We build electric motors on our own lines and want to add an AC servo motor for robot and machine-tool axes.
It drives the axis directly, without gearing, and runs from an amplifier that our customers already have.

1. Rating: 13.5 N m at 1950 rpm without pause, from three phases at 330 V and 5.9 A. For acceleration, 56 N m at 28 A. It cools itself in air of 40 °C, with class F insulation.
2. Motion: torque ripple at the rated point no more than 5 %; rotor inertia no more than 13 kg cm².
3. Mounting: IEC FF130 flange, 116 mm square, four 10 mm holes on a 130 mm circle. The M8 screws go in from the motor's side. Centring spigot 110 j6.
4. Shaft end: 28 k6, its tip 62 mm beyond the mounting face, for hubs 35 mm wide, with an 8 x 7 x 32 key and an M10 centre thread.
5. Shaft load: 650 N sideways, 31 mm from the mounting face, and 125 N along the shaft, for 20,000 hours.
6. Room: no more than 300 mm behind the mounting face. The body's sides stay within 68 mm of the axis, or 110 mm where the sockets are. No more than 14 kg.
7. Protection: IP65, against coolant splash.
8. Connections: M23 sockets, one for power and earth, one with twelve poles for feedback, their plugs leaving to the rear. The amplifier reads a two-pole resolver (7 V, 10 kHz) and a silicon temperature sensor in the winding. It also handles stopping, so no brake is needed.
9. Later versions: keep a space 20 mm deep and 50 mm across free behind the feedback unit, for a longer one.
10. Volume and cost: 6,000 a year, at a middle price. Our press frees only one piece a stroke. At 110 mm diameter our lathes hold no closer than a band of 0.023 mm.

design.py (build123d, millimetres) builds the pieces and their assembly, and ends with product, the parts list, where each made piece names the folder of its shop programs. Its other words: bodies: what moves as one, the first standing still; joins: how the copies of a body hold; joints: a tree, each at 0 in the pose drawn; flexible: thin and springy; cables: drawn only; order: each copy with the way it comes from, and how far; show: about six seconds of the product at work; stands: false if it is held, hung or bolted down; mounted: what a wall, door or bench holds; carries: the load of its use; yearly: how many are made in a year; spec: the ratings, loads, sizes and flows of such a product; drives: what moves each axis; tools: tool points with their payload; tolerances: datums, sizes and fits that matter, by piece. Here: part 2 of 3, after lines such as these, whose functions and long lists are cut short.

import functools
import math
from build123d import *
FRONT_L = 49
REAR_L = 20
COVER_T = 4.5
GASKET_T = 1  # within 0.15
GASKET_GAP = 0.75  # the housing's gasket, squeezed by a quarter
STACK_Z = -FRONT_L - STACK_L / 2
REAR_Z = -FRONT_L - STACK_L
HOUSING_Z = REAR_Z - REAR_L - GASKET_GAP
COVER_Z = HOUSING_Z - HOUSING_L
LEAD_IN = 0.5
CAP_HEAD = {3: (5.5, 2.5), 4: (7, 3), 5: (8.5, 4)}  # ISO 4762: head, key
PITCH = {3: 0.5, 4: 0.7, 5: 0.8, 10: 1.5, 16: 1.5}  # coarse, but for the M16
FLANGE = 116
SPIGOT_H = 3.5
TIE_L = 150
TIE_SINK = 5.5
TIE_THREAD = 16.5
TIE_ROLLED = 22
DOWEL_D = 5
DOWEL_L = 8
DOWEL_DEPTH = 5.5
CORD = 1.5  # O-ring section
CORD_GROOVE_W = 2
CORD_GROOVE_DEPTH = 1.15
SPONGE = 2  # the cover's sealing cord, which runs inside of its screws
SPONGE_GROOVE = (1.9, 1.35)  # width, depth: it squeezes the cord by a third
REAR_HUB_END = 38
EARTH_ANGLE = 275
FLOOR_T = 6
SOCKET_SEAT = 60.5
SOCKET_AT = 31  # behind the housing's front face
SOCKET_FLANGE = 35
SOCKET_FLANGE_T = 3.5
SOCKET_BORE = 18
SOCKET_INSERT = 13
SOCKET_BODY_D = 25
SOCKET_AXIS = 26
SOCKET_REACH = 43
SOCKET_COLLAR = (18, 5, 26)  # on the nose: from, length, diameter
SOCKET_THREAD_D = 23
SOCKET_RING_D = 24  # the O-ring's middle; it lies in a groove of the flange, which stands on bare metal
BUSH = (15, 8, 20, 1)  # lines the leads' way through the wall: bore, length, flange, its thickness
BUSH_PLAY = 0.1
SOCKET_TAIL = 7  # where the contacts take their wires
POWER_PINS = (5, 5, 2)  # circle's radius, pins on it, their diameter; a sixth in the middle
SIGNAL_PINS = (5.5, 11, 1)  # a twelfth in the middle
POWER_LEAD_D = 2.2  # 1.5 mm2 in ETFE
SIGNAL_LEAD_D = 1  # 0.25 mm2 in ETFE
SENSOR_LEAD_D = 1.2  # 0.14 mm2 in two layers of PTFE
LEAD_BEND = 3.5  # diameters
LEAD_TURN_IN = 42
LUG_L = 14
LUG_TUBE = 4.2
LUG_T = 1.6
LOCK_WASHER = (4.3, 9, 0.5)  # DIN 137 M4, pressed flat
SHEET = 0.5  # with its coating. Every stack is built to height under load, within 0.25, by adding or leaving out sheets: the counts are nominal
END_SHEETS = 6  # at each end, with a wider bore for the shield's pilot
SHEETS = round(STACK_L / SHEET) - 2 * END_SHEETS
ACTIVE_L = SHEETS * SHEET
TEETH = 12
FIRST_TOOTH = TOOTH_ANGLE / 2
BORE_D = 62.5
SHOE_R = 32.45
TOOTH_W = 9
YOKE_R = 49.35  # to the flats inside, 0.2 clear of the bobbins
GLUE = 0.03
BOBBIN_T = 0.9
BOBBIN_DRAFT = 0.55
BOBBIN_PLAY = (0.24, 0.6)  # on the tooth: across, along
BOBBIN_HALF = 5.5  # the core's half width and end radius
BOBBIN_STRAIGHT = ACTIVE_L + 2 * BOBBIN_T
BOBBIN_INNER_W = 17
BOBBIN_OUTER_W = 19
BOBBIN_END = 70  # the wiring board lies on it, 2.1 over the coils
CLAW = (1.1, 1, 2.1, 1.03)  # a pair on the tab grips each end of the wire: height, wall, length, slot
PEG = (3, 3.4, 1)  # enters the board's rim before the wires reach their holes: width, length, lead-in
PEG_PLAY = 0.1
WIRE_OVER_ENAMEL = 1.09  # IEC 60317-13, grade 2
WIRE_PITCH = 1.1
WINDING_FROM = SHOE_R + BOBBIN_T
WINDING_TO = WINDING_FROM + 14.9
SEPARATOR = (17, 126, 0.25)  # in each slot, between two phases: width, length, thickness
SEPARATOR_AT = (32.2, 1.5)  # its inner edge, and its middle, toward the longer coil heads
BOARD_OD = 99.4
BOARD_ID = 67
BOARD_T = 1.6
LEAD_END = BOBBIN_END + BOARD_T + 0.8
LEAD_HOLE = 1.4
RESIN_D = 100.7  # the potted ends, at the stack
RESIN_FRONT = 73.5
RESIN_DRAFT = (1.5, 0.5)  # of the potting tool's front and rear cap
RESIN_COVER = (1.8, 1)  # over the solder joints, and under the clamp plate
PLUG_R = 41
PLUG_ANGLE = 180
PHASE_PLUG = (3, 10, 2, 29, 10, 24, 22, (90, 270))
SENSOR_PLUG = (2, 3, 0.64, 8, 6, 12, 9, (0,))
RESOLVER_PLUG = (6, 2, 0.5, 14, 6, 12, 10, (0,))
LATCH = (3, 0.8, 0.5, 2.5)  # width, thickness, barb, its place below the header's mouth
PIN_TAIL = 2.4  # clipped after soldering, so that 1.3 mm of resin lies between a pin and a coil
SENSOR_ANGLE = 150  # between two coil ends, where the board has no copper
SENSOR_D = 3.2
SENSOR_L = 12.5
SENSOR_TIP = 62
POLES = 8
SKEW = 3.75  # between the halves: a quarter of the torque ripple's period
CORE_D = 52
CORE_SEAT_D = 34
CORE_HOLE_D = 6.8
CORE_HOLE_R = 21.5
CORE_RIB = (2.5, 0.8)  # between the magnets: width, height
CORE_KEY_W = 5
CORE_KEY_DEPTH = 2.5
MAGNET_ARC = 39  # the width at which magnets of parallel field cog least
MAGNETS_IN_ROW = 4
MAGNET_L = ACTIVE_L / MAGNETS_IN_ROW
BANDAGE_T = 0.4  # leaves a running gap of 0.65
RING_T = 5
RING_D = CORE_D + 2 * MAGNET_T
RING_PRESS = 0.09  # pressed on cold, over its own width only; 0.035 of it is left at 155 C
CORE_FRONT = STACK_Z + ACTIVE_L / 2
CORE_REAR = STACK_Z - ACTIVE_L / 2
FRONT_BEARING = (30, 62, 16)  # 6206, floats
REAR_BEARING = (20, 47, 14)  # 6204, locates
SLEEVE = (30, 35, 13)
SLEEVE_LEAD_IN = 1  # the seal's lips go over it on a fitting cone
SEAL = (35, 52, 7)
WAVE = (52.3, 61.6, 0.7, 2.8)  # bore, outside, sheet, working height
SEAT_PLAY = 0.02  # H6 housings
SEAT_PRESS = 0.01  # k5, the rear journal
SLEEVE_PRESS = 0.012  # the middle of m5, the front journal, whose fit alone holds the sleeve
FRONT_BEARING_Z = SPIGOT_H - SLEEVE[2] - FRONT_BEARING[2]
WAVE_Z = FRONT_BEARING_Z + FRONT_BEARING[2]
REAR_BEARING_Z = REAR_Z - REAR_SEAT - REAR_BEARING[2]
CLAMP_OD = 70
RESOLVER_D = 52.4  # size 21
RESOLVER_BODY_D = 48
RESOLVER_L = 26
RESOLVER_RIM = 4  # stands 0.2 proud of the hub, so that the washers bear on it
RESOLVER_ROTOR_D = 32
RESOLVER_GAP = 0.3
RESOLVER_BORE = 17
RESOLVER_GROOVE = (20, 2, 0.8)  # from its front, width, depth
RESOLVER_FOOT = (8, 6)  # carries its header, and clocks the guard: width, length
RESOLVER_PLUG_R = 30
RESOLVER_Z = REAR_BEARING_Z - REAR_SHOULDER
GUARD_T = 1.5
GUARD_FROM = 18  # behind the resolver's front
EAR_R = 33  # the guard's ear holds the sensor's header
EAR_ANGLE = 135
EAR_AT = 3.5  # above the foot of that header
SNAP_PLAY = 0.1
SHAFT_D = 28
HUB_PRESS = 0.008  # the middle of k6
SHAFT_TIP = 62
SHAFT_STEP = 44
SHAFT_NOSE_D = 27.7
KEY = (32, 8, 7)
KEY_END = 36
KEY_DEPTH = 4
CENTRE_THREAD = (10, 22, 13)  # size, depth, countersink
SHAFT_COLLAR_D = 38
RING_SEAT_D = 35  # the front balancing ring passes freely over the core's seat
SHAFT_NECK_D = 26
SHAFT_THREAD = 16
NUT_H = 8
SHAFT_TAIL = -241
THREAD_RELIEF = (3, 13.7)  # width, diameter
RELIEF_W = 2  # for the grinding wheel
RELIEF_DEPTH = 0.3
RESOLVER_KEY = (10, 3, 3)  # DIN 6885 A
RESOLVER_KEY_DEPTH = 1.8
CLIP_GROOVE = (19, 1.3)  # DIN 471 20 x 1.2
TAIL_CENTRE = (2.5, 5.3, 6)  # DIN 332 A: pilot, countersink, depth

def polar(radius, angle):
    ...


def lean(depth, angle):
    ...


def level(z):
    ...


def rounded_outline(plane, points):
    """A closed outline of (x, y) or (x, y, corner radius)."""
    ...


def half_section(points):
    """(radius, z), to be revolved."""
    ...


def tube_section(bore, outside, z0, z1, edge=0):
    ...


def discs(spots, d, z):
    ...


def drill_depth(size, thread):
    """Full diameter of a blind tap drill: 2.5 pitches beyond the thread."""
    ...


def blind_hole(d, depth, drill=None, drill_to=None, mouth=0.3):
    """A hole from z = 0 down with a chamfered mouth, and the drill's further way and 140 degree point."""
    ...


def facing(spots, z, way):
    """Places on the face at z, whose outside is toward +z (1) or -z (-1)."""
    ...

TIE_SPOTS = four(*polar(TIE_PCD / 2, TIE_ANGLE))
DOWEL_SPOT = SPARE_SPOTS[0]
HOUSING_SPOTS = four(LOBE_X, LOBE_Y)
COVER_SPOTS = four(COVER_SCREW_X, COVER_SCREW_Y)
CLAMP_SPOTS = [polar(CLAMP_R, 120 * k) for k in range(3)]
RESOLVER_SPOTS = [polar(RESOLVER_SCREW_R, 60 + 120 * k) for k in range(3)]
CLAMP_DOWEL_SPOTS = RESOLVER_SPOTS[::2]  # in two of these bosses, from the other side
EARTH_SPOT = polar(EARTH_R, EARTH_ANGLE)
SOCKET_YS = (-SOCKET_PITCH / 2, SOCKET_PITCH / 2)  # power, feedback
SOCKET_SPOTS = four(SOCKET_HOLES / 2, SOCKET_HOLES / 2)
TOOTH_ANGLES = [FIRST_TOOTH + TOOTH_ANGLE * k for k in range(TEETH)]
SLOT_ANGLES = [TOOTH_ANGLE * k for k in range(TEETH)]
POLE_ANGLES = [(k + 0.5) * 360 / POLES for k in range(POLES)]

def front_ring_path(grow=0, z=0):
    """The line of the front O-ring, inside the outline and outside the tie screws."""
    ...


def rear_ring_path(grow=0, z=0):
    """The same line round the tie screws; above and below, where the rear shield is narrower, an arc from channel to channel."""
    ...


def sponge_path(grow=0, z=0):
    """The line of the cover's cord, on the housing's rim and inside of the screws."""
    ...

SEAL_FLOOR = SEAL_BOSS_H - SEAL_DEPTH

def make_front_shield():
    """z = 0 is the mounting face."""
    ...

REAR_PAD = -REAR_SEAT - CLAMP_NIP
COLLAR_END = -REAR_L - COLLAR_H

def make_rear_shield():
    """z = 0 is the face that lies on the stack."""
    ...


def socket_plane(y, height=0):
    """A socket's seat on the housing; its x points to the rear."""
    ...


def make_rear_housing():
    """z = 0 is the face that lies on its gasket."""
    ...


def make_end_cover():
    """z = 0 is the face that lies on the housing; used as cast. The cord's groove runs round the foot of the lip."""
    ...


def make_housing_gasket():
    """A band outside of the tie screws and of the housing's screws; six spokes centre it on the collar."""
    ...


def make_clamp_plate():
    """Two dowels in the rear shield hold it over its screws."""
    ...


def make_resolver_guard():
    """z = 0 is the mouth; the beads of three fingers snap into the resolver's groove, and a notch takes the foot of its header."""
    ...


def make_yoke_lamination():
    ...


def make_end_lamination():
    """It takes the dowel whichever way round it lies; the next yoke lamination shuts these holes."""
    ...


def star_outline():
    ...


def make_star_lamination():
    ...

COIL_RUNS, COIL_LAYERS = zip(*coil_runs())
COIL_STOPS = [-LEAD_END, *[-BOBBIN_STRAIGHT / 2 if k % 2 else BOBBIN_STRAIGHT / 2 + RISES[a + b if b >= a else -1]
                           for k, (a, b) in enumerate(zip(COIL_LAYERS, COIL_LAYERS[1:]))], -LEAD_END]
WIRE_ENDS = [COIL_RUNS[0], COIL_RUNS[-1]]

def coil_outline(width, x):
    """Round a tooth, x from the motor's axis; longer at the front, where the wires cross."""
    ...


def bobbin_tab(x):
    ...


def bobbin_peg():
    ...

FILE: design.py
def make_bobbin():
    """x is the tooth's direction, measured from the motor's axis."""
    middle, half = (WINDING_FROM + WINDING_TO) / 2, (WINDING_TO - WINDING_FROM) / 2
    wide, mouth = BOBBIN_OUTER_W / 2 + 0.5, half + lean(BOBBIN_OUTER_W / 2 + 0.5, BOBBIN_DRAFT)
    height, wall, length, slot = CLAW
    with BuildPart() as bobbin:
        extrude(coil_outline(BOBBIN_INNER_W, SHOE_R), amount=2 * BOBBIN_T)
        extrude(coil_outline(BOBBIN_OUTER_W, WINDING_TO - BOBBIN_T), amount=2 * BOBBIN_T)
        extrude(bobbin_tab(WINDING_TO - BOBBIN_T), amount=2 * BOBBIN_T)
        with BuildSketch():  # the winding room opens toward both slides
            with Locations((middle, 0)):
                Polygon((half, 0), (mouth, wide), (-mouth, wide), (-half, 0), (-mouth, -wide), (mouth, -wide), align=None)
        extrude(amount=RESIN_FRONT, both=True, mode=Mode.SUBTRACT)
        extrude(bobbin_peg(), amount=BOBBIN_T, dir=(1, 0, 0))
        with BuildSketch(level(-BOBBIN_END)):
            with Locations(*[(WINDING_TO - height, y + way * (slot + wall) / 2) for _, y in WIRE_ENDS for way in (1, -1)]):
                Rectangle(height + BOBBIN_T / 2, wall, align=(Align.MIN, Align.CENTER))
        extrude(amount=length)
        with BuildSketch(Plane.YZ.offset(middle)):
            SlotCenterToCenter(BOBBIN_STRAIGHT, 2 * BOBBIN_HALF, rotation=90)
        extrude(amount=half + BOBBIN_T, both=True)
        with BuildSketch(Plane.YZ.offset(middle)):  # the tooth's hole, and a core in each round end
            with Locations((0, BOBBIN_STRAIGHT / 2), (0, -BOBBIN_STRAIGHT / 2)):
                Circle(BOBBIN_HALF - BOBBIN_T)
            Rectangle(2 * BOBBIN_HALF, BOBBIN_STRAIGHT + 1, mode=Mode.SUBTRACT)
            Rectangle(TOOTH_W + BOBBIN_PLAY[0], ACTIVE_L + BOBBIN_PLAY[1])
        extrude(amount=half + BOBBIN_T, both=True, taper=-BOBBIN_DRAFT, mode=Mode.SUBTRACT)
    return bobbin.part


def make_coil():
    """Both ends leave to the rear, through the bobbin's claws and the wiring board."""
    with BuildPart() as coil:
        with BuildLine() as path:
            for k, run in enumerate(COIL_RUNS):
                start, end = COIL_STOPS[k:k + 2]
                Line((*run, start), (*run, end))
                if k + 1 < len(COIL_RUNS):
                    TangentArc((*run, end), (*COIL_RUNS[k + 1], end), tangent=(0, 0, end))
        with BuildSketch(Plane((*COIL_RUNS[0], -LEAD_END))):
            Circle(WIRE_OVER_ENAMEL / 2)
        sweep(path=path.wire())
    return coil.part


def make_phase_separator():
    width, length, thick = SEPARATOR
    with BuildPart() as strip:
        with BuildSketch():
            RectangleRounded(width, length, 1, align=(Align.MIN, Align.CENTER))
        extrude(amount=thick)
    return strip.part


def in_slot(angle):
    return Rot(0, 0, angle) * Pos(SEPARATOR_AT[0], SEPARATOR[2] / 2, SEPARATOR_AT[1]) * Rot(90, 0, 0)


def turned(point, angle):
    v = Vector(*point).rotate(Axis.Z, angle)
    return v.X, v.Y


def pin_row(poles, pitch):
    return [(0, pitch * (k - (poles - 1) / 2)) for k in range(poles)]


def pin_spots(plug, radius, angle):
    return [turned((radius, y), angle) for _, y in pin_row(*plug[:2])]


def header_outline(length, width):
    with BuildSketch() as outline:
        RectangleRounded(width, length, width / 10)
    return outline.sketch


COIL_STARTS, COIL_ENDS = ([turned(end, angle) for angle in TOOTH_ANGLES] for end in WIRE_ENDS)
PHASE_PINS = pin_spots(PHASE_PLUG, PLUG_R, PLUG_ANGLE)
SENSOR_SPOT = polar(PLUG_R, SENSOR_ANGLE)
BOARD_HOLES = [(COIL_STARTS + COIL_ENDS, LEAD_HOLE), (PHASE_PINS, PHASE_PLUG[2] + 0.3), ([SENSOR_SPOT], SENSOR_D + 0.4)]


def make_wiring_board():
    """It lies face down behind the coils, so its y is the motor's -y. The bobbins' pegs enter the notches."""
    notch = PEG[0] + 2 * PEG_PLAY
    with BuildPart() as board:
        with BuildSketch():
            Circle(BOARD_OD / 2)
            Circle(BOARD_ID / 2, mode=Mode.SUBTRACT)
            with PolarLocations(WINDING_TO + notch / 2, TEETH, FIRST_TOOTH):
                SlotCenterToCenter(notch, notch, mode=Mode.SUBTRACT)
            for spots, hole in BOARD_HOLES:
                with Locations(*[(x, -y) for x, y in spots]):
                    Circle(hole / 2, mode=Mode.SUBTRACT)
        extrude(amount=BOARD_T)
    return board.part


def make_potting():
    """Cast under vacuum, between a mandrel in the bore and a cap on each end of the stack: solid to the teeth and the yoke, and all round the board.
    What soaks in between the wires, under the bobbins and between the sheets isn't drawn"""
    bore, root, stack, back = BORE_D / 2, RESIN_D / 2, ACTIVE_L / 2, -BOBBIN_END - BOARD_T
    step, (deep, thin) = CLAMP_OD / 2 + 1.5, RESIN_COVER
    separator = make_phase_separator()
    with BuildPart() as wound_bobbin:
        extrude(coil_outline(BOBBIN_OUTER_W, SHOE_R), amount=WINDING_TO + BOBBIN_T - SHOE_R)
        extrude(bobbin_tab(WINDING_TO + BOBBIN_T), amount=-BOBBIN_T - WIRE_PITCH - 0.1)
        extrude(bobbin_peg(), amount=BOBBIN_T, dir=(1, 0, 0))
        extrude(discs(WIRE_ENDS, WIRE_PITCH, -BOBBIN_END), amount=BOBBIN_END - LEAD_END)
    with BuildPart() as resin:
        with BuildSketch():
            RegularPolygon(YOKE_R, TEETH, major_radius=False)
            add(star_outline(), mode=Mode.SUBTRACT)
        extrude(amount=stack, both=True)
        revolve(half_section([(bore, stack), (root, stack), (root - lean(RESIN_FRONT - stack, RESIN_DRAFT[0]), RESIN_FRONT, 1), (bore, RESIN_FRONT)]), Axis.Z)
        revolve(half_section([(bore, -stack), (root, -stack), (root - lean(deep - back - stack, RESIN_DRAFT[1]), back - deep), (step, back - deep), (step, back - thin), (bore, back - thin)]), Axis.Z)
        revolve(tube_section(BOARD_ID, BOARD_OD, back, -BOBBIN_END), Axis.Z, mode=Mode.SUBTRACT)
        with PolarLocations(0, TEETH, FIRST_TOOTH):
            add(wound_bobbin.part, mode=Mode.SUBTRACT)
        with Locations(*[in_slot(angle) for angle in SLOT_ANGLES]):
            add(separator, mode=Mode.SUBTRACT)
        with BuildSketch(level(back)):
            with PolarLocations(PLUG_R, 1, PLUG_ANGLE):
                add(header_outline(*PHASE_PLUG[3:5]))
        extrude(amount=-deep, mode=Mode.SUBTRACT)
        extrude(discs(PHASE_PINS, PHASE_PLUG[2], back), amount=PIN_TAIL, mode=Mode.SUBTRACT)
        extrude(discs([SENSOR_SPOT], SENSOR_D, -SENSOR_TIP), amount=-SENSOR_L, mode=Mode.SUBTRACT)
    return resin.part


# ---------------------------------------------------------------- rotor
def make_rotor_lamination():
    """The poles lie half of the skew round from the tab; the rear half of the core is stacked the other side up."""
    with BuildPart() as lamination:
        with BuildSketch():
            Circle(CORE_D / 2)
            with PolarLocations(CORE_D / 2, POLES, SKEW / 2):
                Rectangle(2 * CORE_RIB[1], CORE_RIB[0])
            with PolarLocations(CORE_HOLE_R, POLES, POLE_ANGLES[0] + SKEW / 2):
                Circle(CORE_HOLE_D / 2, mode=Mode.SUBTRACT)
            Circle(CORE_SEAT_D / 2 + GLUE, mode=Mode.SUBTRACT)
            with Locations((0, CORE_SEAT_D / 2)):  # the tab that runs in the shaft's long keyway
                Rectangle(CORE_KEY_W - 2 * GLUE, 2 * CORE_KEY_DEPTH - 0.6)
        extrude(amount=SHEET)
    return lamination.part


def make_balancing_ring(seat=CORE_SEAT_D):
    with BuildPart() as ring:
        revolve(tube_section(seat - RING_PRESS, RING_D, 0, RING_T, LEAD_IN), Axis.Z)
    return ring.part


def make_front_balancing_ring():
    return make_balancing_ring(RING_SEAT_D)


CORE_SEAT_END = CORE_REAR - RING_T - 2
SHAFT_SHOULDER = CORE_FRONT + RING_T
RING_SEAT_END = CORE_FRONT + 0.3  # the core bears on the ring, not on this step
REAR_SHOULDER_Z = REAR_BEARING_Z + REAR_BEARING[2]
RESOLVER_END = RESOLVER_Z - RESOLVER_L
THREAD_FROM = RESOLVER_END - 1
# (diameter, from, to, ground), from the tip to the tail
SHAFT_STEPS = [(SHAFT_NOSE_D, SHAFT_TIP, SHAFT_STEP, True), (SHAFT_D + HUB_PRESS, SHAFT_STEP, SPIGOT_H, True),
               (FRONT_BEARING[0] + SLEEVE_PRESS, SPIGOT_H, FRONT_BEARING_Z, True), (SHAFT_COLLAR_D, FRONT_BEARING_Z, SHAFT_SHOULDER, False),
               (RING_SEAT_D, SHAFT_SHOULDER, RING_SEAT_END, False), (CORE_SEAT_D, RING_SEAT_END, CORE_SEAT_END, True), (SHAFT_NECK_D, CORE_SEAT_END, REAR_SHOULDER_Z, False),
               (REAR_BEARING[0] + SEAT_PRESS, REAR_SHOULDER_Z, RESOLVER_Z, True), (RESOLVER_BORE - SEAT_PLAY, RESOLVER_Z, THREAD_FROM, True),
               (SHAFT_THREAD, THREAD_FROM, SHAFT_TAIL, False)]
# (floor diameter, front wall, width): wheel reliefs, the circlip's groove and the thread's relief
SHAFT_GROOVES = [(SHAFT_D - 2 * RELIEF_DEPTH, SPIGOT_H + RELIEF_W, RELIEF_W), (FRONT_BEARING[0] - 2 * RELIEF_DEPTH, FRONT_BEARING_Z + RELIEF_W, RELIEF_W),
                 (CORE_SEAT_D - 2 * RELIEF_DEPTH, RING_SEAT_END, RELIEF_W), (REAR_BEARING[0] - 2 * RELIEF_DEPTH, REAR_SHOULDER_Z, RELIEF_W),
                 (CLIP_GROOVE[0], REAR_BEARING_Z, CLIP_GROOVE[1]), (RESOLVER_BORE - 2 * RELIEF_DEPTH, RESOLVER_Z, RELIEF_W),
                 (THREAD_RELIEF[1], THREAD_FROM + THREAD_RELIEF[0], THREAD_RELIEF[0])]
# (front end, rear end, width, floor's distance from the axis): drive key, the core's tabs, resolver key
KEYWAYS = [(KEY_END, KEY_END - KEY[0], KEY[1], SHAFT_D / 2 - KEY_DEPTH),
           (CORE_FRONT + CORE_KEY_W / 2 + 0.5, CORE_SEAT_END - CORE_KEY_W, CORE_KEY_W, CORE_SEAT_D / 2 - CORE_KEY_DEPTH),
           (RESOLVER_Z - (RESOLVER_L - RESOLVER_KEY[0]) / 2, RESOLVER_Z - (RESOLVER_L + RESOLVER_KEY[0]) / 2, RESOLVER_KEY[1], RESOLVER_BORE / 2 - RESOLVER_KEY_DEPTH)]


def keyway_floor(front, rear, width, floor):
    return Plane.ZX.offset(floor).shift_origin((0, floor, (front + rear) / 2))


def shaft_contour(stock=0):
    """(radius, z) from the tip to the tail, with a chamfer on each step that something slides over."""
    points = []
    for k, (d, front, rear, ground) in enumerate(SHAFT_STEPS):
        r = d / 2 + stock * ground
        before = SHAFT_STEPS[k - 1][0] if k else 0
        after = SHAFT_STEPS[k + 1][0] if k + 1 < len(SHAFT_STEPS) else 0
        edge = 0.3 if rear in (RING_SEAT_END, RESOLVER_Z) else 1 if rear == SHAFT_TAIL else LEAD_IN
        points += [(d / 2 - LEAD_IN, front), (r, front - LEAD_IN - stock * ground)] if d - before > 1 else [(r, front)]
        points += [(r, rear + edge + stock * ground), (d / 2 - edge, rear)] if d - after >= 1 else [(r, rear)]
    return points


def make_shaft():
    """z = 0 lies in the mounting face."""
    size, thread, sink = CENTRE_THREAD
    pilot, cone, depth = TAIL_CENTRE
    with BuildPart() as shaft:
        revolve(half_section([(0, SHAFT_TIP), *shaft_contour(), (0, SHAFT_TAIL)]), Axis.Z)
        for floor, front, width in SHAFT_GROOVES:
            revolve(tube_section(floor, SHAFT_COLLAR_D, front - width, front), Axis.Z, mode=Mode.SUBTRACT)
        with Locations((0, 0, SHAFT_TIP)):
            add(blind_hole(size, thread, size - PITCH[size], drill_depth(size, thread) + 2), mode=Mode.SUBTRACT)
        revolve(half_section([(0, SHAFT_TIP), (sink / 2, SHAFT_TIP), (0, SHAFT_TIP - lean(sink / 2, 60))]), Axis.Z, mode=Mode.SUBTRACT)
        with Locations(*facing([(0, 0)], SHAFT_TAIL, -1)):
            add(blind_hole(pilot, depth), mode=Mode.SUBTRACT)
        revolve(half_section([(0, SHAFT_TAIL), (cone / 2, SHAFT_TAIL), (0, SHAFT_TAIL + lean(cone / 2, 60))]), Axis.Z, mode=Mode.SUBTRACT)
        for front, rear, width, floor in KEYWAYS:
            with BuildSketch(keyway_floor(front, rear, width, floor)):
                SlotOverall(front - rear, width)
            extrude(amount=width, mode=Mode.SUBTRACT)
    return shaft.part


# ---------------------------------------------------------------- bought parts
def make_ring(bore, outside, width, edge=0):
    with BuildPart() as ring:
        revolve(tube_section(bore, outside, 0, width, edge), Axis.Z)
    return ring.part


def raceway(bore, outside, width, play):
    """The section of the balls' track."""
    with BuildSketch(Plane.XZ) as track:
        with Locations(((bore + outside) / 4, width / 2)):
            Circle(0.15 * (outside - bore) + play)
    return track.sketch


def make_inner_ring(bore, outside, width):
    with BuildPart() as ring:
        revolve(tube_section(bore, bore + 0.32 * (outside - bore), 0, width, LEAD_IN), Axis.Z)
        revolve(raceway(bore, outside, width, 0.03), Axis.Z, mode=Mode.SUBTRACT)
    return ring.part


def make_outer_ring(bore, outside, width):
    inside, rim = bore + 0.32 * (outside - bore) + 0.2, outside - 0.26 * (outside - bore)
    with BuildPart() as ring:
        revolve(tube_section(rim, outside, 0, width, LEAD_IN), Axis.Z)
        for z in (LEAD_IN, width - 2 * LEAD_IN):
            revolve(tube_section(inside, rim + 1, z, z + LEAD_IN), Axis.Z)
        revolve(raceway(bore, outside, width, 0), Axis.Z)
    return ring.part


def make_magnet():
    with BuildPart() as magnet:
        revolve(tube_section(CORE_D + 2 * GLUE, RING_D, 0, MAGNET_L), Axis.Z, MAGNET_ARC)
    return magnet.part


def make_bandage():
    return make_ring(RING_D, RING_D + 2 * BANDAGE_T, ACTIVE_L + 2 * (RING_T - LEAD_IN))


def make_seal_sleeve():
    bore, outside, width = SLEEVE
    with BuildPart() as sleeve:
        revolve(tube_section(bore, outside, 0, width), Axis.Z)
        chamfer(sleeve.edges().filter_by(GeomType.CIRCLE).group_by(SortBy.RADIUS)[-1], SLEEVE_LEAD_IN)
        chamfer(sleeve.edges().filter_by(GeomType.CIRCLE).group_by(SortBy.RADIUS)[0], LEAD_IN)
    return sleeve.part


def make_shaft_seal():
    """Its back, with the second lip, lies on z = 0; the main lip and its spring face the wet side."""
    r, h, w = SEAL[0] / 2, (SEAL[1] - SEAL[0]) / 2, SEAL[2]
    case = [(0.93, 0), (1, 0.1), (1, 0.9), (0.93, 1), (0.76, 1), (0.72, 0.95), (0.72, 0.28)]
    lip = [(0.3, 0.28), (0.25, 0.42), (0.3, 0.56), (0.3, 0.76), (0.36, 0.8), (0.36, 0.88), (0.3, 0.95), (0.23, 0.95), (0, 0.72), (0.205, 0.28), (0, 0.1), (0, 0.04), (0.22, 0.08), (0.22, 0)]
    with BuildPart() as seal:
        with BuildSketch(Plane.XZ):
            with BuildLine():
                Polyline(*[(r + a * h, b * w) for a, b in case], *[(r + a * w, b * w) for a, b in lip], close=True)
            make_face()
            with Locations((r + 0.34 * w, 0.66 * w)):
                Circle(0.07 * w)  # the garter spring
        revolve(axis=Axis.Z)
    return seal.part


def make_wave_washer():
    """At its working height; free, it is 4.5 high and presses with 120 N."""
    bore, outside, sheet, height = WAVE
    wave = (height - sheet) / 2
    rim = lambda d: Edge.make_spline([(*polar(d / 2, a), wave + polar(wave, 3 * a)[0]) for a in range(0, 360, 10)], periodic=True)
    with BuildPart() as washer:
        extrude(Face.make_surface_from_curves(rim(bore), rim(outside)), amount=sheet, dir=(0, 0, 1))
    return washer.part


def make_circlip(thick=1.2, lug=4, back=2.6, hole=2, gap=3.6):
    inner, across = CLIP_GROOVE[0] / 2, (gap + lug) / 2
    with BuildPart() as ring:
        with BuildSketch() as flat:
            with Locations((0, 0.2 * back)):
                Circle(inner + 0.8 * back)
            with Locations((-across, -0.6 * inner), (across, -0.6 * inner)):
                Rectangle(lug, inner + lug, align=(Align.CENTER, Align.MAX))
            Circle(inner + lug, mode=Mode.INTERSECT)
            Circle(inner, mode=Mode.SUBTRACT)
            Rectangle(gap, inner + 2 * lug, align=(Align.CENTER, Align.MAX), mode=Mode.SUBTRACT)
            fillet(flat.vertices(), 0.15 * back)
            down = math.sqrt((inner + lug - hole) ** 2 - across**2)
            with Locations((-across, -down), (across, -down)):
                Circle(hole / 2, mode=Mode.SUBTRACT)
        extrude(amount=thick)
    return ring.part


def make_key(length, width, height):
    with BuildPart() as key:
        with BuildSketch():
            SlotOverall(length, width)
        extrude(amount=height)
        chamfer(key.edges().group_by(Axis.Z)[0] + key.edges().group_by(Axis.Z)[-1], 0.25)
    return key.part


def make_seal_ring(line, cord):
    """Along its groove, before it is squeezed."""
    path = line.face().outer_wire()
    with BuildPart() as ring:
        with BuildSketch(Plane(path.position_at(0), z_dir=path.tangent_at(0))):
            Circle(cord / 2)
        sweep(path=path)
    return ring.part


def make_cap_screw(size, length):
    """ISO 4762."""
    head, key = CAP_HEAD[size]
    r, tip = size / 2, 0.12 * size
    with BuildPart() as screw:
        revolve(half_section([(0, -length), (r - tip, -length), (r, tip - length), (r, 0), (head / 2, 0), (head / 2, 0.9 * size), (head / 2 - 0.08 * size, size), (0, size)]), Axis.Z)
        with BuildSketch(level(size)):
            RegularPolygon(key / 2, 6, major_radius=False)
        extrude(amount=-0.55 * size, mode=Mode.SUBTRACT)
    return screw.part


def make_tie_screw():
    """An ISO 4762 head on a shank longer than the standard lists."""
    return make_cap_screw(5, TIE_L)


def make_cover_screw(size=3, length=12, head=6.72, key=2):
    """ISO 10642."""
    r = size / 2
    with BuildPart() as screw:
        revolve(half_section([(0, -length), (r - 0.3, -length), (r, 0.3 - length), (r, r - head / 2), (head / 2, 0), (0, 0)]), Axis.Z)
        with BuildSketch():
            RegularPolygon(key / 2, 6, major_radius=False)
        extrude(amount=-1.3, mode=Mode.SUBTRACT)
    return screw.part


def make_dowel():
    r = DOWEL_D / 2
    with BuildPart() as pin:
        revolve(half_section([(0, 0), (r - 0.4, 0), (r, 0.4), (r, DOWEL_L - 0.4), (r - 0.4, DOWEL_L), (0, DOWEL_L)]), Axis.Z)
    return pin.part


def make_resolver_nut(flats=24, height=NUT_H):
    with BuildPart() as nut:
        with BuildSketch():
            RegularPolygon(flats / 2, 6, major_radius=False)
        extrude(amount=height)
        revolve(half_section([(SHAFT_THREAD / 2, 0), (flats / 2, 0), (flats / 2 + 2, 1.6), (flats / 2 + 2, height - 1.6), (flats / 2, height), (SHAFT_THREAD / 2, height)]), Axis.Z, mode=Mode.INTERSECT)
    return nut.part


RESOLVER_HEADER = Pos(0, RESOLVER_PLUG_R, RESOLVER_PLUG[5] - RESOLVER_GROOVE[0]) * Rot(0, 0, 90) * Rot(180, 0, 0)


def make_resolver_stator():
    """z = 0 is its front; the rim turns under three washers, and its six-pole header stands on top, open to the rear."""
    rim, body, bore = RESOLVER_D / 2, RESOLVER_BODY_D / 2, RESOLVER_ROTOR_D / 2 + RESOLVER_GAP
    at, width, depth = RESOLVER_GROOVE
    header = make_header(*RESOLVER_PLUG)
    with BuildPart() as stator:
        revolve(half_section([(bore, 0), (rim - LEAD_IN, 0), (rim, -LEAD_IN), (rim, -RESOLVER_RIM), (body, -RESOLVER_RIM), (body, LEAD_IN - RESOLVER_L), (body - LEAD_IN, -RESOLVER_L), (bore, -RESOLVER_L)]), Axis.Z)
        revolve(tube_section(2 * (body - depth), RESOLVER_D, -at - width, -at), Axis.Z, mode=Mode.SUBTRACT)
        with Locations((0, body - 1, -at)):
            Box(RESOLVER_FOOT[0], RESOLVER_PLUG_R - RESOLVER_PLUG[4] / 2 - body + 1, RESOLVER_FOOT[1], align=(Align.CENTER, Align.MIN, Align.MIN))
        with Locations(RESOLVER_HEADER):
            add(header)
    return stator.part


def make_resolver_rotor():
    """The rotary transformer in front, the wound poles behind."""
    with BuildPart() as rotor:
        revolve(tube_section(RESOLVER_BORE, RESOLVER_ROTOR_D - 8, -RESOLVER_L, 0, 0.3), Axis.Z)
        revolve(tube_section(RESOLVER_BORE + 2, RESOLVER_ROTOR_D, -9, -2), Axis.Z)
        revolve(tube_section(RESOLVER_BORE + 2, RESOLVER_ROTOR_D, 4 - RESOLVER_L, -13), Axis.Z)
        with BuildSketch():
            Rectangle(RESOLVER_KEY[1] + SEAT_PLAY, RESOLVER_BORE / 2 + 1.4, align=(Align.CENTER, Align.MIN))
        extrude(amount=-RESOLVER_L, mode=Mode.SUBTRACT)
    return rotor.part


def make_temperature_sensor():
    """z = 0 is its tip; its sleeve reaches out through the board and the resin."""
    with BuildPart() as sensor:
        extrude(discs([(0, 0)], SENSOR_D, 0), amount=-SENSOR_L)
        fillet(sensor.edges().sort_by(Axis.Z)[-1], 1)
    return sensor.part


def on_side(side, length, width, points):
    """A section of (distance from that side of a header, z)."""
    face = (length if side % 180 else width) / 2
    return rounded_outline(Plane.XZ.rotated((0, 0, side)), [(face + out, z) for out, z in points])


def make_header(poles, pitch, pin, length, width, height, plug, latches, wall=0.8):
    """A shroud round its pins, with a keying slot in one wall and a ramp outside for each latch. z = 0 is its foot."""
    latch_w, _, barb, below = LATCH
    with BuildPart() as header:
        extrude(header_outline(length, width), amount=height)
        with BuildSketch(level(height / 2)):
            Rectangle(width - 2 * wall, length - 2 * wall)
            with Locations((-width / 2, length / 3)):
                Rectangle(3 * wall, 1.2)
        extrude(amount=height, mode=Mode.SUBTRACT)
        extrude(discs(pin_row(poles, pitch), pin, height / 2), amount=height / 2 - 1)
        for side in latches:
            extrude(on_side(side, length, width, [(0, height - 0.5), (0, height - below), (barb + SNAP_PLAY, height - below)]), amount=latch_w / 2, both=True)
    return header.part


def make_phase_header():
    with BuildPart() as header:
        add(make_header(*PHASE_PLUG))
        extrude(discs(pin_row(*PHASE_PLUG[:2]), PHASE_PLUG[2], 0), amount=-PIN_TAIL)
    return header.part


def make_sensor_header():
    """For wires: a shoulder and a barb at each end hold it in a panel."""
    length, width = SENSOR_PLUG[3:5]
    latch_w, _, barb, _ = LATCH
    shoulder, hook = EAR_AT + GUARD_T, EAR_AT - SNAP_PLAY
    with BuildPart() as header:
        add(make_header(*SENSOR_PLUG))
        for side in (90, 270):
            for section in ([(0, shoulder), (1.5, shoulder), (1.5, shoulder + 1), (0, shoulder + 1)], [(0, 0.5), (barb, hook), (0, hook)]):
                extrude(on_side(side, length, width, section), amount=latch_w / 2, both=True)
    return header.part

def make_plug(poles, pitch, pin, length, width, height, plug, latches, wall=0.8, play=0.05):
    """In its header's coordinates, with the key. Each latch is a rocker, pressed beside the wires to lift its hook."""
    latch_w, thick, barb, below = LATCH
    face, gap, hook, pivot, top = width / 2 - wall - play, barb + 2 * SNAP_PLAY, height - below - play, height + plug / 2, height + plug
    rocker = [(0, pivot), (gap, pivot), (gap, hook), (SNAP_PLAY, hook), (gap, hook - 1.5), (gap + thick, hook - 1.5),
              (gap + thick, top - 2), (gap + 2 * thick, top), (gap + thick / 2, top), (gap, pivot + thick), (0, pivot + thick)]
    with BuildPart() as housing:
        with BuildSketch(level(height / 2)):
            Rectangle(2 * face, length - 2 * (wall + play))
            with Locations((-face, length / 3)):
                Rectangle(wall, 1.2 - 2 * play)
            with Locations(*pin_row(poles, pitch)):
                Circle(pin / 2, mode=Mode.SUBTRACT)
        extrude(amount=height / 2 + 0.2)
        with BuildSketch(level(height + 0.2)):
            add(header_outline(length, width))
        extrude(amount=plug - 0.2)
        for side in latches:
            extrude(on_side(side, length, width, rocker), amount=latch_w / 2, both=True)
    return housing.part


def make_earth_lug(palm=8, flat=4.6, thick=LUG_T, tube=LUG_TUBE, bore=2.6, barrel=7, end=LUG_L):
    with BuildPart() as lug:
        with BuildSketch():
            Circle(palm / 2)
            with Locations((flat / 2, 0)):
                Rectangle(flat + 0.2, palm)
            Circle(4.3 / 2, mode=Mode.SUBTRACT)
        extrude(amount=thick)
        with BuildSketch(Plane.YZ.offset(flat)):
            with Locations((0, thick / 2)):
                RectangleRounded(palm, thick, 0.2 * thick)
        with BuildSketch(Plane.YZ.offset(end - barrel)):
            with Locations((0, tube / 2)):
                RectangleRounded(tube, tube, tube / 2 - 0.02)
        loft()
        with BuildSketch(Plane.YZ.offset(end - barrel)):
            with Locations((0, tube / 2)):
                Circle(tube / 2)
                Circle(bore / 2, mode=Mode.SUBTRACT)
        extrude(amount=barrel)
    return lug.part


def make_socket_gasket():
    """Before it is squeezed."""
    with BuildPart() as ring:
        Torus(SOCKET_RING_D / 2, CORD / 2)
    return ring.part


def make_lead_bush():
    """z = 0 is the top of its flange, which the socket holds down."""
    bore, length, flange, thick = BUSH
    outside = (SOCKET_BORE - BUSH_PLAY) / 2
    with BuildPart() as bush:
        revolve(half_section([(bore / 2, 0, 0.5), (flange / 2, 0), (flange / 2, -thick), (outside, -thick), (outside, -length, 0.4), (bore / 2, -length, 0.8)]), Axis.Z)
    return bush.part


def contact_spots(radius, count, pin):
    return [polar(radius, 360 * k / count) for k in range(count)] + [(0, 0)]


def make_socket(radius, count, pin, mouth=14):
    """An angled receptacle with its keyed insert. z = 0 is the face of its flange; the plug comes on along -x."""
    body, spots = SOCKET_BODY_D / 2, contact_spots(radius, count, pin)
    nose = Plane.YZ.shift_origin((0, 0, SOCKET_AXIS))
    with BuildPart() as socket:
        extrude(discs([(0, 0)], SOCKET_BODY_D, 0), amount=SOCKET_AXIS + body + 1)
        fillet(socket.edges().sort_by(Axis.Z)[-1], 5)
        with BuildSketch():
            RectangleRounded(SOCKET_FLANGE, SOCKET_FLANGE, 3)
            with Locations(*SOCKET_SPOTS):
                Circle(3.2 / 2, mode=Mode.SUBTRACT)
        extrude(amount=SOCKET_FLANGE_T)
        revolve(tube_section(SOCKET_RING_D - CORD_GROOVE_W, SOCKET_RING_D + CORD_GROOVE_W, 0, CORD_GROOVE_DEPTH), Axis.Z, mode=Mode.SUBTRACT)
        with BuildSketch(nose):
            Circle(SOCKET_THREAD_D / 2 - 1)
        extrude(amount=SOCKET_REACH)
        for start, length, d in (SOCKET_COLLAR, (SOCKET_REACH - mouth - 2, mouth - 2, SOCKET_THREAD_D)):
            with BuildSketch(nose.offset(start)):
                Circle(d / 2)
            extrude(amount=length)
        with BuildSketch(nose.offset(SOCKET_REACH)):
            Circle(SOCKET_THREAD_D / 2 - 2)
            with Locations((0, SOCKET_THREAD_D / 2 - 2)):
                Rectangle(2, 2.4, mode=Mode.SUBTRACT)
        extrude(amount=-mouth, mode=Mode.SUBTRACT)
        with BuildSketch(nose.offset(SOCKET_REACH - mouth)):
            with Locations(*spots):
                Circle(pin / 2)
        extrude(amount=mouth - 4)
        extrude(discs([(0, 0)], SOCKET_BORE, 0), amount=SOCKET_INSERT, mode=Mode.SUBTRACT)
        extrude(discs(spots, pin + 1, SOCKET_INSERT), amount=SOCKET_TAIL - SOCKET_INSERT)
    return socket.part


# ---------------------------------------------------------------- the motor as it lies
MOTOR = Pos(0, 0, FLANGE / 2) * Location(Plane.YZ)
FLIP = Rot(180, 0, 0)
BOARD_Z = STACK_Z - BOBBIN_END
PLUG_Z = BOARD_Z - BOARD_T
EAR_Z = RESOLVER_Z - GUARD_FROM + EAR_AT
HUB_Z = REAR_Z - REAR_HUB_END
EARTH_Z = REAR_Z + COLLAR_END
RIM_Z = RESOLVER_Z - RESOLVER_RIM
WASHER_T = 1
DOWELS = [(DOWEL_DEPTH - DOWEL_L - FRONT_L, DOWEL_SPOT), (REAR_Z - DOWEL_DEPTH, DOWEL_SPOT), *[(REAR_Z + REAR_PAD - DOWEL_DEPTH, spot) for spot in CLAMP_DOWEL_SPOTS]]


def at(z, spot=(0, 0), turn=0):
    return MOTOR * Pos(*spot, z) * Rot(0, 0, turn)


def on_socket(y, height=0, spot=(0, 0)):
    return at(HOUSING_Z) * Location(socket_plane(y, height)) * Pos(*spot, 0)


def in_core(sheet):
    """Counted from the rear."""
    return at(CORE_REAR + SHEET * sheet) * (Location() if sheet >= SHEETS // 2 else Pos(0, 0, SHEET) * Rot(0, 180, 0))


def in_row(k, angle):
    """A magnet's place, counted from the front."""
    return at(CORE_FRONT - MAGNET_L * (k + 1), turn=angle - MAGNET_ARC / 2 + (SKEW if k < MAGNETS_IN_ROW / 2 else -SKEW) / 2)


ON_BOARD = at(PLUG_Z, polar(PLUG_R, PLUG_ANGLE), PLUG_ANGLE) * FLIP
IN_EAR = at(EAR_Z, polar(EAR_R, EAR_ANGLE), EAR_ANGLE) * FLIP

if __name__ == "__main__":
    yoke, end_sheet, star, rotor_sheet = make_yoke_lamination(), make_end_lamination(), make_star_lamination(), make_rotor_lamination()
    bobbin, coil, separator, magnet = make_bobbin(), make_coil(), make_phase_separator(), make_magnet()
    tie_screw, housing_screw, clamp_screw = make_tie_screw(), make_cap_screw(4, 14), make_cap_screw(4, 25)
    resolver_screw, socket_screw, cover_screw = make_cap_screw(3, 8), make_cap_screw(3, 8), make_cover_screw()
    dowel, clamp_washer = make_dowel(), make_ring(3.2, 9, WASHER_T)
    socket_gasket, lead_bush = make_socket_gasket(), make_lead_bush()
    assembly = Compound(children=[
        at(0) * make_front_shield(),  # Front shield-1
        at(REAR_Z) * make_rear_shield(),  # Rear shield-1
        at(HOUSING_Z) * make_rear_housing(),  # Rear housing-1
        at(COVER_Z) * make_end_cover(),  # End cover-1
        at(HOUSING_Z - (GASKET_T - GASKET_GAP) / 2) * make_housing_gasket(),  # Housing gasket-1
        *[at(CORE_REAR + SHEET * k) * yoke for k in range(SHEETS)],  # Yoke lamination
        *[at(z + SHEET * k) * end_sheet for z in (REAR_Z, CORE_FRONT) for k in range(END_SHEETS)],  # End lamination
        *[at(CORE_REAR + SHEET * k) * star for k in range(SHEETS)],  # Star lamination
        *[at(STACK_Z, turn=angle) * bobbin for angle in TOOTH_ANGLES],  # Bobbin
        *[at(STACK_Z, turn=angle) * coil for angle in TOOTH_ANGLES],  # Coil
        *[at(STACK_Z) * in_slot(angle) * separator for angle in SLOT_ANGLES],  # Phase separator
        at(STACK_Z) * make_potting(),  # Potting-1
        at(BOARD_Z) * FLIP * make_wiring_board(),  # Wiring board-1
        at(STACK_Z - SENSOR_TIP, SENSOR_SPOT) * make_temperature_sensor(),  # Temperature sensor-1
        ON_BOARD * make_phase_header(),  # Phase header-1
        ON_BOARD * make_plug(*PHASE_PLUG),  # Phase plug-1
        IN_EAR * make_sensor_header(),  # Sensor header-1
        IN_EAR * make_plug(*SENSOR_PLUG),  # Sensor plug-1
        at(0) * make_shaft(),  # Shaft-1
        at(0) * Location(keyway_floor(*KEYWAYS[0])) * make_key(*KEY),  # Key-1
        at(0) * Location(keyway_floor(*KEYWAYS[2])) * make_key(*RESOLVER_KEY),  # Resolver key-1
        *[in_core(k) * rotor_sheet for k in range(SHEETS)],  # Rotor lamination
        *[in_row(k, angle) * magnet for k in range(MAGNETS_IN_ROW) for angle in POLE_ANGLES],  # Magnet
        at(CORE_FRONT) * make_front_balancing_ring(),  # Front balancing ring-1
        at(CORE_REAR - RING_T) * make_balancing_ring(),  # Balancing ring-1
        at(CORE_REAR - RING_T + LEAD_IN) * make_bandage(),  # Bandage-1
        at(FRONT_BEARING_Z) * make_inner_ring(*FRONT_BEARING),  # Front bearing inner ring-1
        at(FRONT_BEARING_Z) * make_outer_ring(*FRONT_BEARING),  # Front bearing outer ring-1
        at(REAR_BEARING_Z) * make_inner_ring(*REAR_BEARING),  # Rear bearing inner ring-1
        at(REAR_BEARING_Z) * make_outer_ring(*REAR_BEARING),  # Rear bearing outer ring-1
        at(WAVE_Z) * make_seal_sleeve(),  # Seal sleeve-1
        at(WAVE_Z) * make_wave_washer(),  # Wave washer-1
        at(SEAL_FLOOR) * make_shaft_seal(),  # Shaft seal-1
        at(REAR_BEARING_Z) * FLIP * make_circlip(),  # Circlip-1
        at(REAR_SHOULDER_Z) * make_clamp_plate(),  # Clamp plate-1
        *[at(HUB_Z, spot) * FLIP * clamp_screw for spot in CLAMP_SPOTS],  # Clamp screw
        at(RESOLVER_Z) * make_resolver_stator(),  # Resolver stator-1
        at(RESOLVER_Z) * RESOLVER_HEADER * make_plug(*RESOLVER_PLUG),  # Resolver plug-1
        at(RESOLVER_Z) * make_resolver_rotor(),  # Resolver rotor-1
        at(RESOLVER_END) * FLIP * make_resolver_nut(),  # Resolver nut-1
        *[at(RIM_Z, spot) * FLIP * clamp_washer for spot in RESOLVER_SPOTS],  # Resolver washer
        *[at(RIM_Z - WASHER_T, spot) * FLIP * resolver_screw for spot in RESOLVER_SPOTS],  # Resolver screw
        at(RESOLVER_Z - GUARD_FROM) * make_resolver_guard(),  # Resolver guard-1
        at(-FRONT_L + CORD_GROOVE_DEPTH / 2) * make_seal_ring(front_ring_path(), CORD),  # Front O-ring-1
        at(REAR_Z - CORD_GROOVE_DEPTH / 2) * make_seal_ring(rear_ring_path(), CORD),  # Rear O-ring-1
        at(COVER_Z - SPONGE_GROOVE[1] / 2) * make_seal_ring(sponge_path(), SPONGE),  # Cover seal-1
        *[at(z, spot) * dowel for z, spot in DOWELS],  # Dowel
        *[at(REAR_Z - REAR_L + TIE_SINK, spot) * FLIP * tie_screw for spot in TIE_SPOTS],  # Tie screw
        *[at(HOUSING_Z - FLOOR_T, spot) * FLIP * housing_screw for spot in HOUSING_SPOTS],  # Housing screw
        *[at(COVER_Z - COVER_T + 0.09, spot) * FLIP * cover_screw for spot in COVER_SPOTS],  # Cover screw
        at(EARTH_Z, EARTH_SPOT, EARTH_ANGLE + 90) * FLIP * make_earth_lug(),  # Earth lug-1
        at(EARTH_Z - LUG_T, EARTH_SPOT) * FLIP * make_ring(*LOCK_WASHER),  # Earth washer-1
        at(EARTH_Z - LUG_T - LOCK_WASHER[2], EARTH_SPOT) * FLIP * make_cap_screw(4, 8),  # Earth screw-1
        *[on_socket(y) * lead_bush for y in SOCKET_YS],  # Lead bush
        *[on_socket(y, CORD_GROOVE_DEPTH / 2) * socket_gasket for y in SOCKET_YS],  # Socket gasket
        *[on_socket(y, SOCKET_FLANGE_T, spot) * socket_screw for y in SOCKET_YS for spot in SOCKET_SPOTS],  # Socket screw
        on_socket(SOCKET_YS[0]) * make_socket(*POWER_PINS),  # Power socket-1
        on_socket(SOCKET_YS[1]) * make_socket(*SIGNAL_PINS),  # Feedback socket-1
    ])


# ---------------------------------------------------------------- wiring
def world(x, y, z):
    return [round(z, 2), round(x, 2), round(y + FLANGE / 2, 2)]


def heading(x, y, z):
    return [round(z, 3), round(x, 3), round(y, 3)]


def lead(d, colour, *corners):
    """A wire with round bends."""
    with BuildLine() as way:
        FilletPolyline(*corners, radius=LEAD_BEND * d)
    edges = way.wire().order_edges()
    stations = [(edge, t) for edge in edges for t in (0, 0.5)] + [(edges[-1], 1)]
    return {"d": d, "finish": f"{colour} plastic",
            "through": [["frame", world(*edge.position_at(t)), heading(*edge.tangent_at(t))] for edge, t in stations]}


def to_contact(socket, contact, turn_in=LEAD_TURN_IN):
    """The last corner, and the way through the bush."""
    y, z = socket + contact[1], HOUSING_Z - SOCKET_AT - contact[0]
    return (turn_in, y, z), (SOCKET_SEAT + SOCKET_TAIL, y, z)


def from_plug(plug, foot, spot, rise, corners):
    """Out of a plug's top to the rear, then level by way of the corners."""
    top = foot - plug[5] - plug[6]
    return (*spot, top), *[(*corner, top - rise) for corner in (spot, *corners)]


POWER_CONTACTS, SIGNAL_CONTACTS = contact_spots(*POWER_PINS), contact_spots(*SIGNAL_PINS)
SENSOR_PINS, RESOLVER_PINS = pin_spots(SENSOR_PLUG, EAR_R, EAR_ANGLE), pin_spots(RESOLVER_PLUG, RESOLVER_PLUG_R, 90)
UNDER_THE_HUB = [(-PLUG_R, -22), (-22, -PLUG_R), (14, -PLUG_R)]
OVER_THE_HUB = [(-14, PLUG_R), (24, PLUG_R)]
phase_leads = [lead(POWER_LEAD_D, colour, *from_plug(PHASE_PLUG, PLUG_Z, spot, 8 + 3 * k, UNDER_THE_HUB), *to_contact(SOCKET_YS[0], POWER_CONTACTS[pin]))
               for k, (colour, spot, pin) in enumerate(zip(("black", "brown", "grey"), PHASE_PINS[::-1], (3, 4, 0)))]
# the earth lead has a loop, so that its lug reaches the housing's rim to take its screw
lug_end, lug_corner = (Vector(*EARTH_SPOT, EARTH_Z - LUG_TUBE / 2) + Vector(*polar(length, EARTH_ANGLE + 90)) for length in (LUG_L, LUG_L + 14))
earth_in = to_contact(SOCKET_YS[0], POWER_CONTACTS[2], lug_corner.X)
earth_lead = lead(POWER_LEAD_D, "green", lug_end, lug_corner, *[(lug_corner.X, y, COVER_Z + 3) for y in (lug_corner.Y, earth_in[0][1])], *earth_in)
sensor_out, sensor_sides = STACK_Z - SENSOR_TIP - SENSOR_L, pin_spots((2, SENSOR_LEAD_D + 0.1), PLUG_R, SENSOR_ANGLE)
sensor_tails = [lead(SENSOR_LEAD_D, "white", (*side, sensor_out), (*side, EARTH_Z - 2), (*pin, EAR_Z + 8), (*pin, EAR_Z)) for side, pin in zip(sensor_sides, SENSOR_PINS)]
sensor_leads = [lead(SIGNAL_LEAD_D, "white", *from_plug(SENSOR_PLUG, EAR_Z, spot, 6 + 1.5 * k, OVER_THE_HUB), *to_contact(SOCKET_YS[1], SIGNAL_CONTACTS[pin]))
                for k, (spot, pin) in enumerate(zip(SENSOR_PINS, (2, 1)))]
resolver_leads = [lead(SIGNAL_LEAD_D, colour, *from_plug(RESOLVER_PLUG, RESOLVER_Z + RESOLVER_HEADER.position.Z, spot, 4 + 1.5 * k, [(20 + k, RESOLVER_PLUG_R)]),
                       *to_contact(SOCKET_YS[1], SIGNAL_CONTACTS[pin]))
                  for k, (colour, spot, pin) in enumerate(zip(("red", "black", "yellow", "blue", "orange", "violet"), RESOLVER_PINS, (4, 5, 7, 11, 9, 0)))]


# ---------------------------------------------------------------- product
def copies(name, count, first=1):
    return [f"{name}-{k}" for k in range(first, first + count)]


def put(names, way=None, travel=None, **more):
    return {"put": [names] if isinstance(names, str) else names, **({"from": way, "travel": travel} if way else {}), **more}


def stacked(name, sheets, *more):
    return {"group": name, "steps": [put(sheets[0]), *[put(sheet, FRONT, 5) for sheet in sheets[1:]], *more]}


def radial(angle):
    return [0, *polar(1, angle)]


def fitted(d, z, fit, drawn_over=0):
    """A round face with the limits of its fit, counted from the size as drawn."""
    return {"at": [0, -(d + drawn_over) / 2, z], "size": [round(limit - drawn_over, 3) for limit in fit]}


def thread(size, start, end, male=False):
    return {"male": male, "d": size, "pitch": PITCH[size], "from": list(start), "to": list(end)}


FRONT, REAR, UP, FAR, NEAR = [1, 0, 0], [-1, 0, 0], [0, 0, 1], [0, 1, 0], [0, -1, 0]
BLACK = "#3a383c paint"
CASTING = {"material": "aluminium A380", "finish": BLACK}
LAMINATION = "electrical steel M400-50A"
GREASE = "polyurea high-temperature grease, -40 to 180 C"
RESOLVER = "brushless resolver size 21, 2 poles, 7 V 10 kHz, hollow rotor 17, with a keyed header of 6 poles"
YOKE_STACK = copies("End lamination", END_SHEETS) + copies("Yoke lamination", SHEETS) + copies("End lamination", END_SHEETS, END_SHEETS + 1)
STAR_STACK, CORE_STACK = copies("Star lamination", SHEETS), copies("Rotor lamination", SHEETS)
MAGNETS = copies("Magnet", POLES * MAGNETS_IN_ROW)
MAGNET_RINGS = [MAGNETS[POLES * k:POLES * (k + 1)] for k in range(MAGNETS_IN_ROW)]
RINGS = ["Front balancing ring-1", "Balancing ring-1"]

product = {
    "name": "AC servo motor, 116 mm frame, 13.5 N m",
    "yearly": 6000,
    "pieces": {
        "Front shield": {"folder": "front_shield", **CASTING, "threads": [thread(5, (x, y, -FRONT_L), (x, y, TIE_THREAD - FRONT_L)) for x, y in TIE_SPOTS]},
        "Rear shield": {"folder": "rear_shield", **CASTING},
        "Rear housing": {"folder": "rear_housing", **CASTING},
        "End cover": {"folder": "end_cover", **CASTING},
        "Housing gasket": {"folder": "housing_gasket", "material": "rubber FKM", "finish": "black rubber"},
        # the paint goes on the edge of the welded stack, not on each sheet
        "Yoke lamination": {"folder": "yoke_lamination", "material": LAMINATION, "finish": BLACK},
        "End lamination": {"folder": "end_lamination", "material": LAMINATION, "finish": BLACK},
        "Star lamination": {"folder": "star_lamination", "material": LAMINATION, "finish": "grey steel"},
        "Rotor lamination": {"folder": "rotor_lamination", "material": LAMINATION, "finish": "grey steel"},
        "Bobbin": {"folder": "bobbin", "material": "PPS-GF40", "finish": "#b89a6a plastic"},
        "Coil": {"folder": "coil", "material": "copper", "finish": "copper", "flexible": True},  # soft enamelled wire when it is wound, but rigid once potted
        "Phase separator": {"folder": "phase_separator", "material": "PET", "finish": "white plastic"},  # class F polyester laminate
        "Wiring board": {"folder": "wiring_board", "material": "FR4", "finish": "green plastic"},
        "Shaft": {"folder": "shaft", "material": "steel C45", "finish": "bright steel"},
        "Front balancing ring": {"folder": "front_balancing_ring", "material": "aluminium 7075-T6", "finish": "aluminium"},
        "Balancing ring": {"folder": "balancing_ring", "material": "aluminium 7075-T6", "finish": "aluminium"},
        "Clamp plate": {"folder": "clamp_plate", "material": "structural steel S355", "finish": "zinc steel"},
        "Tie screw": {"folder": "tie_screw", "material": "bolt steel 23MnB4", "finish": "zinc steel", "threads": [thread(5, (0, 0, -TIE_L), (0, 0, TIE_ROLLED - TIE_L), male=True)]},
        "Resolver guard": {"folder": "resolver_guard", "material": "PA6-GF30", "finish": "black plastic"},
        "Potting": {"bought": "filled epoxy potting resin, class F", "material": "epoxy resin", "finish": "clear", "grams": 350},
        "Bandage": {"bought": "glass-fibre banding tape with epoxy, class F", "material": "glass-fibre tape", "finish": "#d8c890 plastic", "grams": 18},
        "Magnet": {"bought": "arc magnet NdFeB N48UH, 180 C, R26 x R30.2 x 39 deg x 28.75, magnetised parallel through its thickness, nickel-plated", "material": "neodymium", "finish": "nickel", "grams": 17.2},
        "Temperature sensor": {"bought": "silicon temperature sensor KTY83-110 on leads, in a double glass-fibre sleeve for reinforced insulation, 4 kV, 2 mA", "material": "glass-fibre sleeving", "finish": "white plastic", "grams": 0.3},
        "Phase header": {"bought": "keyed board header, 3 poles, pitch 10, pins 2, 630 V 30 A, 150 C", "material": "PPS-GF40", "finish": "#b89a6a plastic", "grams": 9},
        "Phase plug": {"bought": "latching crimp plug, 3 poles, pitch 10, 630 V 30 A, 150 C", "material": "PPS-GF40", "finish": "#b89a6a plastic", "grams": 12},
        "Sensor header": {"bought": "keyed crimp header for a panel, 2 poles, pitch 3, 3 A, 150 C", "material": "PPS-GF40", "finish": "#b89a6a plastic", "grams": 0.8},
        "Sensor plug": {"bought": "latching crimp plug, 2 poles, pitch 3, 3 A, 150 C", "material": "PPS-GF40", "finish": "#b89a6a plastic", "grams": 0.9},
        "Resolver plug": {"bought": "latching crimp plug, 6 poles, pitch 2, 2 A, 150 C", "material": "PPS-GF40", "finish": "#b89a6a plastic", "grams": 1.6},
        "Key": {"bought": "parallel key DIN6885 A 8 x 7 x 32, steel C45", "material": "steel C45", "finish": "bright steel", "grams": 13.3},
        "Front bearing inner ring": {"bought": f"ball bearing 6206-2Z/C3, 30 x 62 x 16, {GREASE}", "material": "bearing steel 100Cr6", "finish": "bright steel", "grams": 60},
        "Front bearing outer ring": {"bought": f"ball bearing 6206-2Z/C3, 30 x 62 x 16, {GREASE}", "material": "bearing steel 100Cr6", "finish": "bright steel", "grams": 140},
        "Rear bearing inner ring": {"bought": f"ball bearing 6204-2Z/C3, 20 x 47 x 14, {GREASE}", "material": "bearing steel 100Cr6", "finish": "bright steel", "grams": 32},
        "Rear bearing outer ring": {"bought": f"ball bearing 6204-2Z/C3, 20 x 47 x 14, {GREASE}", "material": "bearing steel 100Cr6", "finish": "bright steel", "grams": 76},
        "Seal sleeve": {"bought": "needle bearing inner ring IR 30 x 35 x 13, hardened, ground without lead", "material": "bearing steel 100Cr6", "finish": "bright steel", "grams": 25},
        "Wave washer": {"bought": "wave spring washer for bearing 6206, 61.6 x 52.3 x 0.7, 4.5 high when free, 120 N", "material": "spring steel", "finish": "bright steel", "grams": 4.6},
        "Shaft seal": {"bought": "rotary shaft seal 35 x 52 x 7, DIN 3760 type AS, two lips, FKM, stainless spring", "material": "rubber FKM", "finish": "brown rubber", "grams": 18},
        "Circlip": {"bought": "shaft circlip DIN 471 20 x 1.2, groove 19 x 1.3", "material": "spring steel", "finish": "blackened spring steel", "grams": 1.3, "flexible": True},
        "Resolver stator": {"bought": RESOLVER, "material": "steel", "finish": "bright steel", "grams": 160},
        "Resolver rotor": {"bought": RESOLVER, "material": "steel", "finish": "copper", "grams": 70},
        "Resolver key": {"bought": "parallel key DIN6885 A 3 x 3 x 10, steel C45", "material": "steel C45", "finish": "bright steel", "grams": 0.7},
        "Resolver nut": {"bought": "self-locking all-metal thin nut M16 x 1.5, 24 across flats", "material": "steel", "finish": "zinc steel", "grams": 18,
                         "threads": [thread(SHAFT_THREAD, (0, 0, 0), (0, 0, NUT_H))]},
        "Resolver washer": {"bought": "hardened washer 3.2 x 9 x 1", "material": "spring steel", "finish": "zinc steel", "grams": 0.45},
        "Resolver screw": {"bought": "ISO4762 M3x8"},
        "Clamp screw": {"bought": "ISO4762 M4x25"},
        "Front O-ring": {"bought": "FKM O-ring, 126 inside, cord 1.5, laid along its groove", "material": "rubber FKM", "finish": "black rubber", "grams": 1.3},
        "Rear O-ring": {"bought": "FKM O-ring, 116 inside, cord 1.5, laid along its groove", "material": "rubber FKM", "finish": "black rubber", "grams": 1.2},
        "Cover seal": {"bought": "endless closed-cell silicone foam cord 2, 413 long", "material": "foam", "finish": "grey rubber", "grams": 0.5},
        "Dowel": {"bought": "ISO2338 5x8"},
        "Housing screw": {"bought": "ISO4762 M4x14"},
        "Cover screw": {"bought": "ISO10642 M3x12", "finish": "blackened steel"},
        "Earth lug": {"bought": "bare ring terminal 2.5 mm2, M4", "material": "copper, tinned", "finish": "tin", "grams": 1.2},
        "Earth washer": {"bought": "DIN137 M4"},
        "Earth screw": {"bought": "ISO4762 M4x8"},
        "Lead bush": {"bought": "nylon cable bush for an 18 hole, bore 15, 8 long, flange 20 x 1", "material": "PA6", "finish": "white plastic", "grams": 0.7},
        "Socket gasket": {"bought": "FKM O-ring 22.5 x 1.5", "material": "rubber FKM", "finish": "black rubber", "grams": 0.25},
        "Socket screw": {"bought": "ISO4762 M3x8"},
        "Power socket": {"bought": "M23 angled power connector, square flange 35, 5 poles and earth on the shell, 630 V 30 A", "material": "zinc", "finish": "nickel", "grams": 120},
        "Feedback socket": {"bought": "M23 angled signal connector, square flange 35, 12 poles, 160 V 7 A", "material": "zinc", "finish": "nickel", "grams": 115},
    },
    "bodies": {
        "frame": ["Front shield-1"],
        "rotor": ["Shaft-1", "Key-1", *CORE_STACK, *MAGNETS, *RINGS, "Bandage-1", "Front bearing inner ring-1", "Rear bearing inner ring-1",
                  "Seal sleeve-1", "Circlip-1", "Resolver key-1", "Resolver rotor-1", "Resolver nut-1"],
    },
    "joins": [
        # the yoke is laser-welded under load, with a seam along the floor of a groove in each flat, which joins all its sheets to earth
        *[[a, b, "weld"] for a, b in zip(YOKE_STACK, YOKE_STACK[1:])],
        # the strip of star and core carries a bonding varnish; each stack is baked under pressure
        *[[a, b, "glue"] for stack in (STAR_STACK, CORE_STACK) for a, b in zip(stack, stack[1:])],
        *[[f"Star lamination-{k}", f"Yoke lamination-{k}", "press"] for k in (1, SHEETS)],
        *[[stack[k], "Potting-1", "glue"] for stack in (STAR_STACK, YOKE_STACK[END_SHEETS:-END_SHEETS]) for k in (0, -1)],
        *[[CORE_STACK[k], "Shaft-1", "glue"] for k in (0, SHEETS // 2)],
        *[[magnet, CORE_STACK[-round(SHEETS * (k + 0.5) / MAGNETS_IN_ROW)], "glue"] for k, ring in enumerate(MAGNET_RINGS) for magnet in ring],
        *[["Bandage-1", name, "glue"] for name in (*MAGNETS, *RINGS)],
        # the keys are tight in P9 slots, and are drawn at their nominal width
        *[[name, "Shaft-1", "press"] for name in (*RINGS, "Front bearing inner ring-1", "Rear bearing inner ring-1", "Seal sleeve-1", "Key-1", "Resolver key-1")],
        ["Circlip-1", "Shaft-1", "snap"],
        *[[name, "Potting-1", "glue"] for name in (*copies("Bobbin", TEETH), *copies("Phase separator", TEETH), "Temperature sensor-1", "Wiring board-1", "Phase header-1")],
        *[[name, "Wiring board-1", "solder"] for name in (*copies("Coil", TEETH), "Phase header-1")],
        ["Phase plug-1", "Phase header-1", "snap"],
        ["Sensor header-1", "Resolver guard-1", "snap"],
        ["Sensor plug-1", "Sensor header-1", "snap"],
        ["Resolver plug-1", "Resolver stator-1", "snap"],
        ["Resolver guard-1", "Resolver stator-1", "snap"],
        ["Shaft seal-1", "Front shield-1", "press"],  # its rubber case is 0.2 to 0.35 larger than the 52 drawn
        ["Dowel-1", "Front shield-1", "press"],
        *[[name, "Rear shield-1", "press"] for name in copies("Dowel", 3, 2)],
    ],
    "joints": [{"name": "shaft", "type": "hinge", "on": "frame", "moves": "rotor", "at": world(0, 0, 0), "axis": FRONT}],
    # 184 turns a phase on 115 mm of stack give 160 V a 1000 rpm; warm, 14.3 N m at 5.9 A with 4 % of ripple; hot, 58 N m at 28 A with saturation.
    "drives": [{"joint": "shaft", "by": ["Star lamination-1", "Rotor lamination-1"], "rated": 13.5, "peak": 56, "speed": 1950 * 6, "brake": False}],
    "tools": [{"on": "Shaft-1", "at": world(0, 0, SHAFT_TIP / 2), "payload_kg": 66}],
    "carries": [{"on": ["Shaft-1"], "newtons": 650}],
    "stands": False,
    "mounted": ["Front shield-1"],
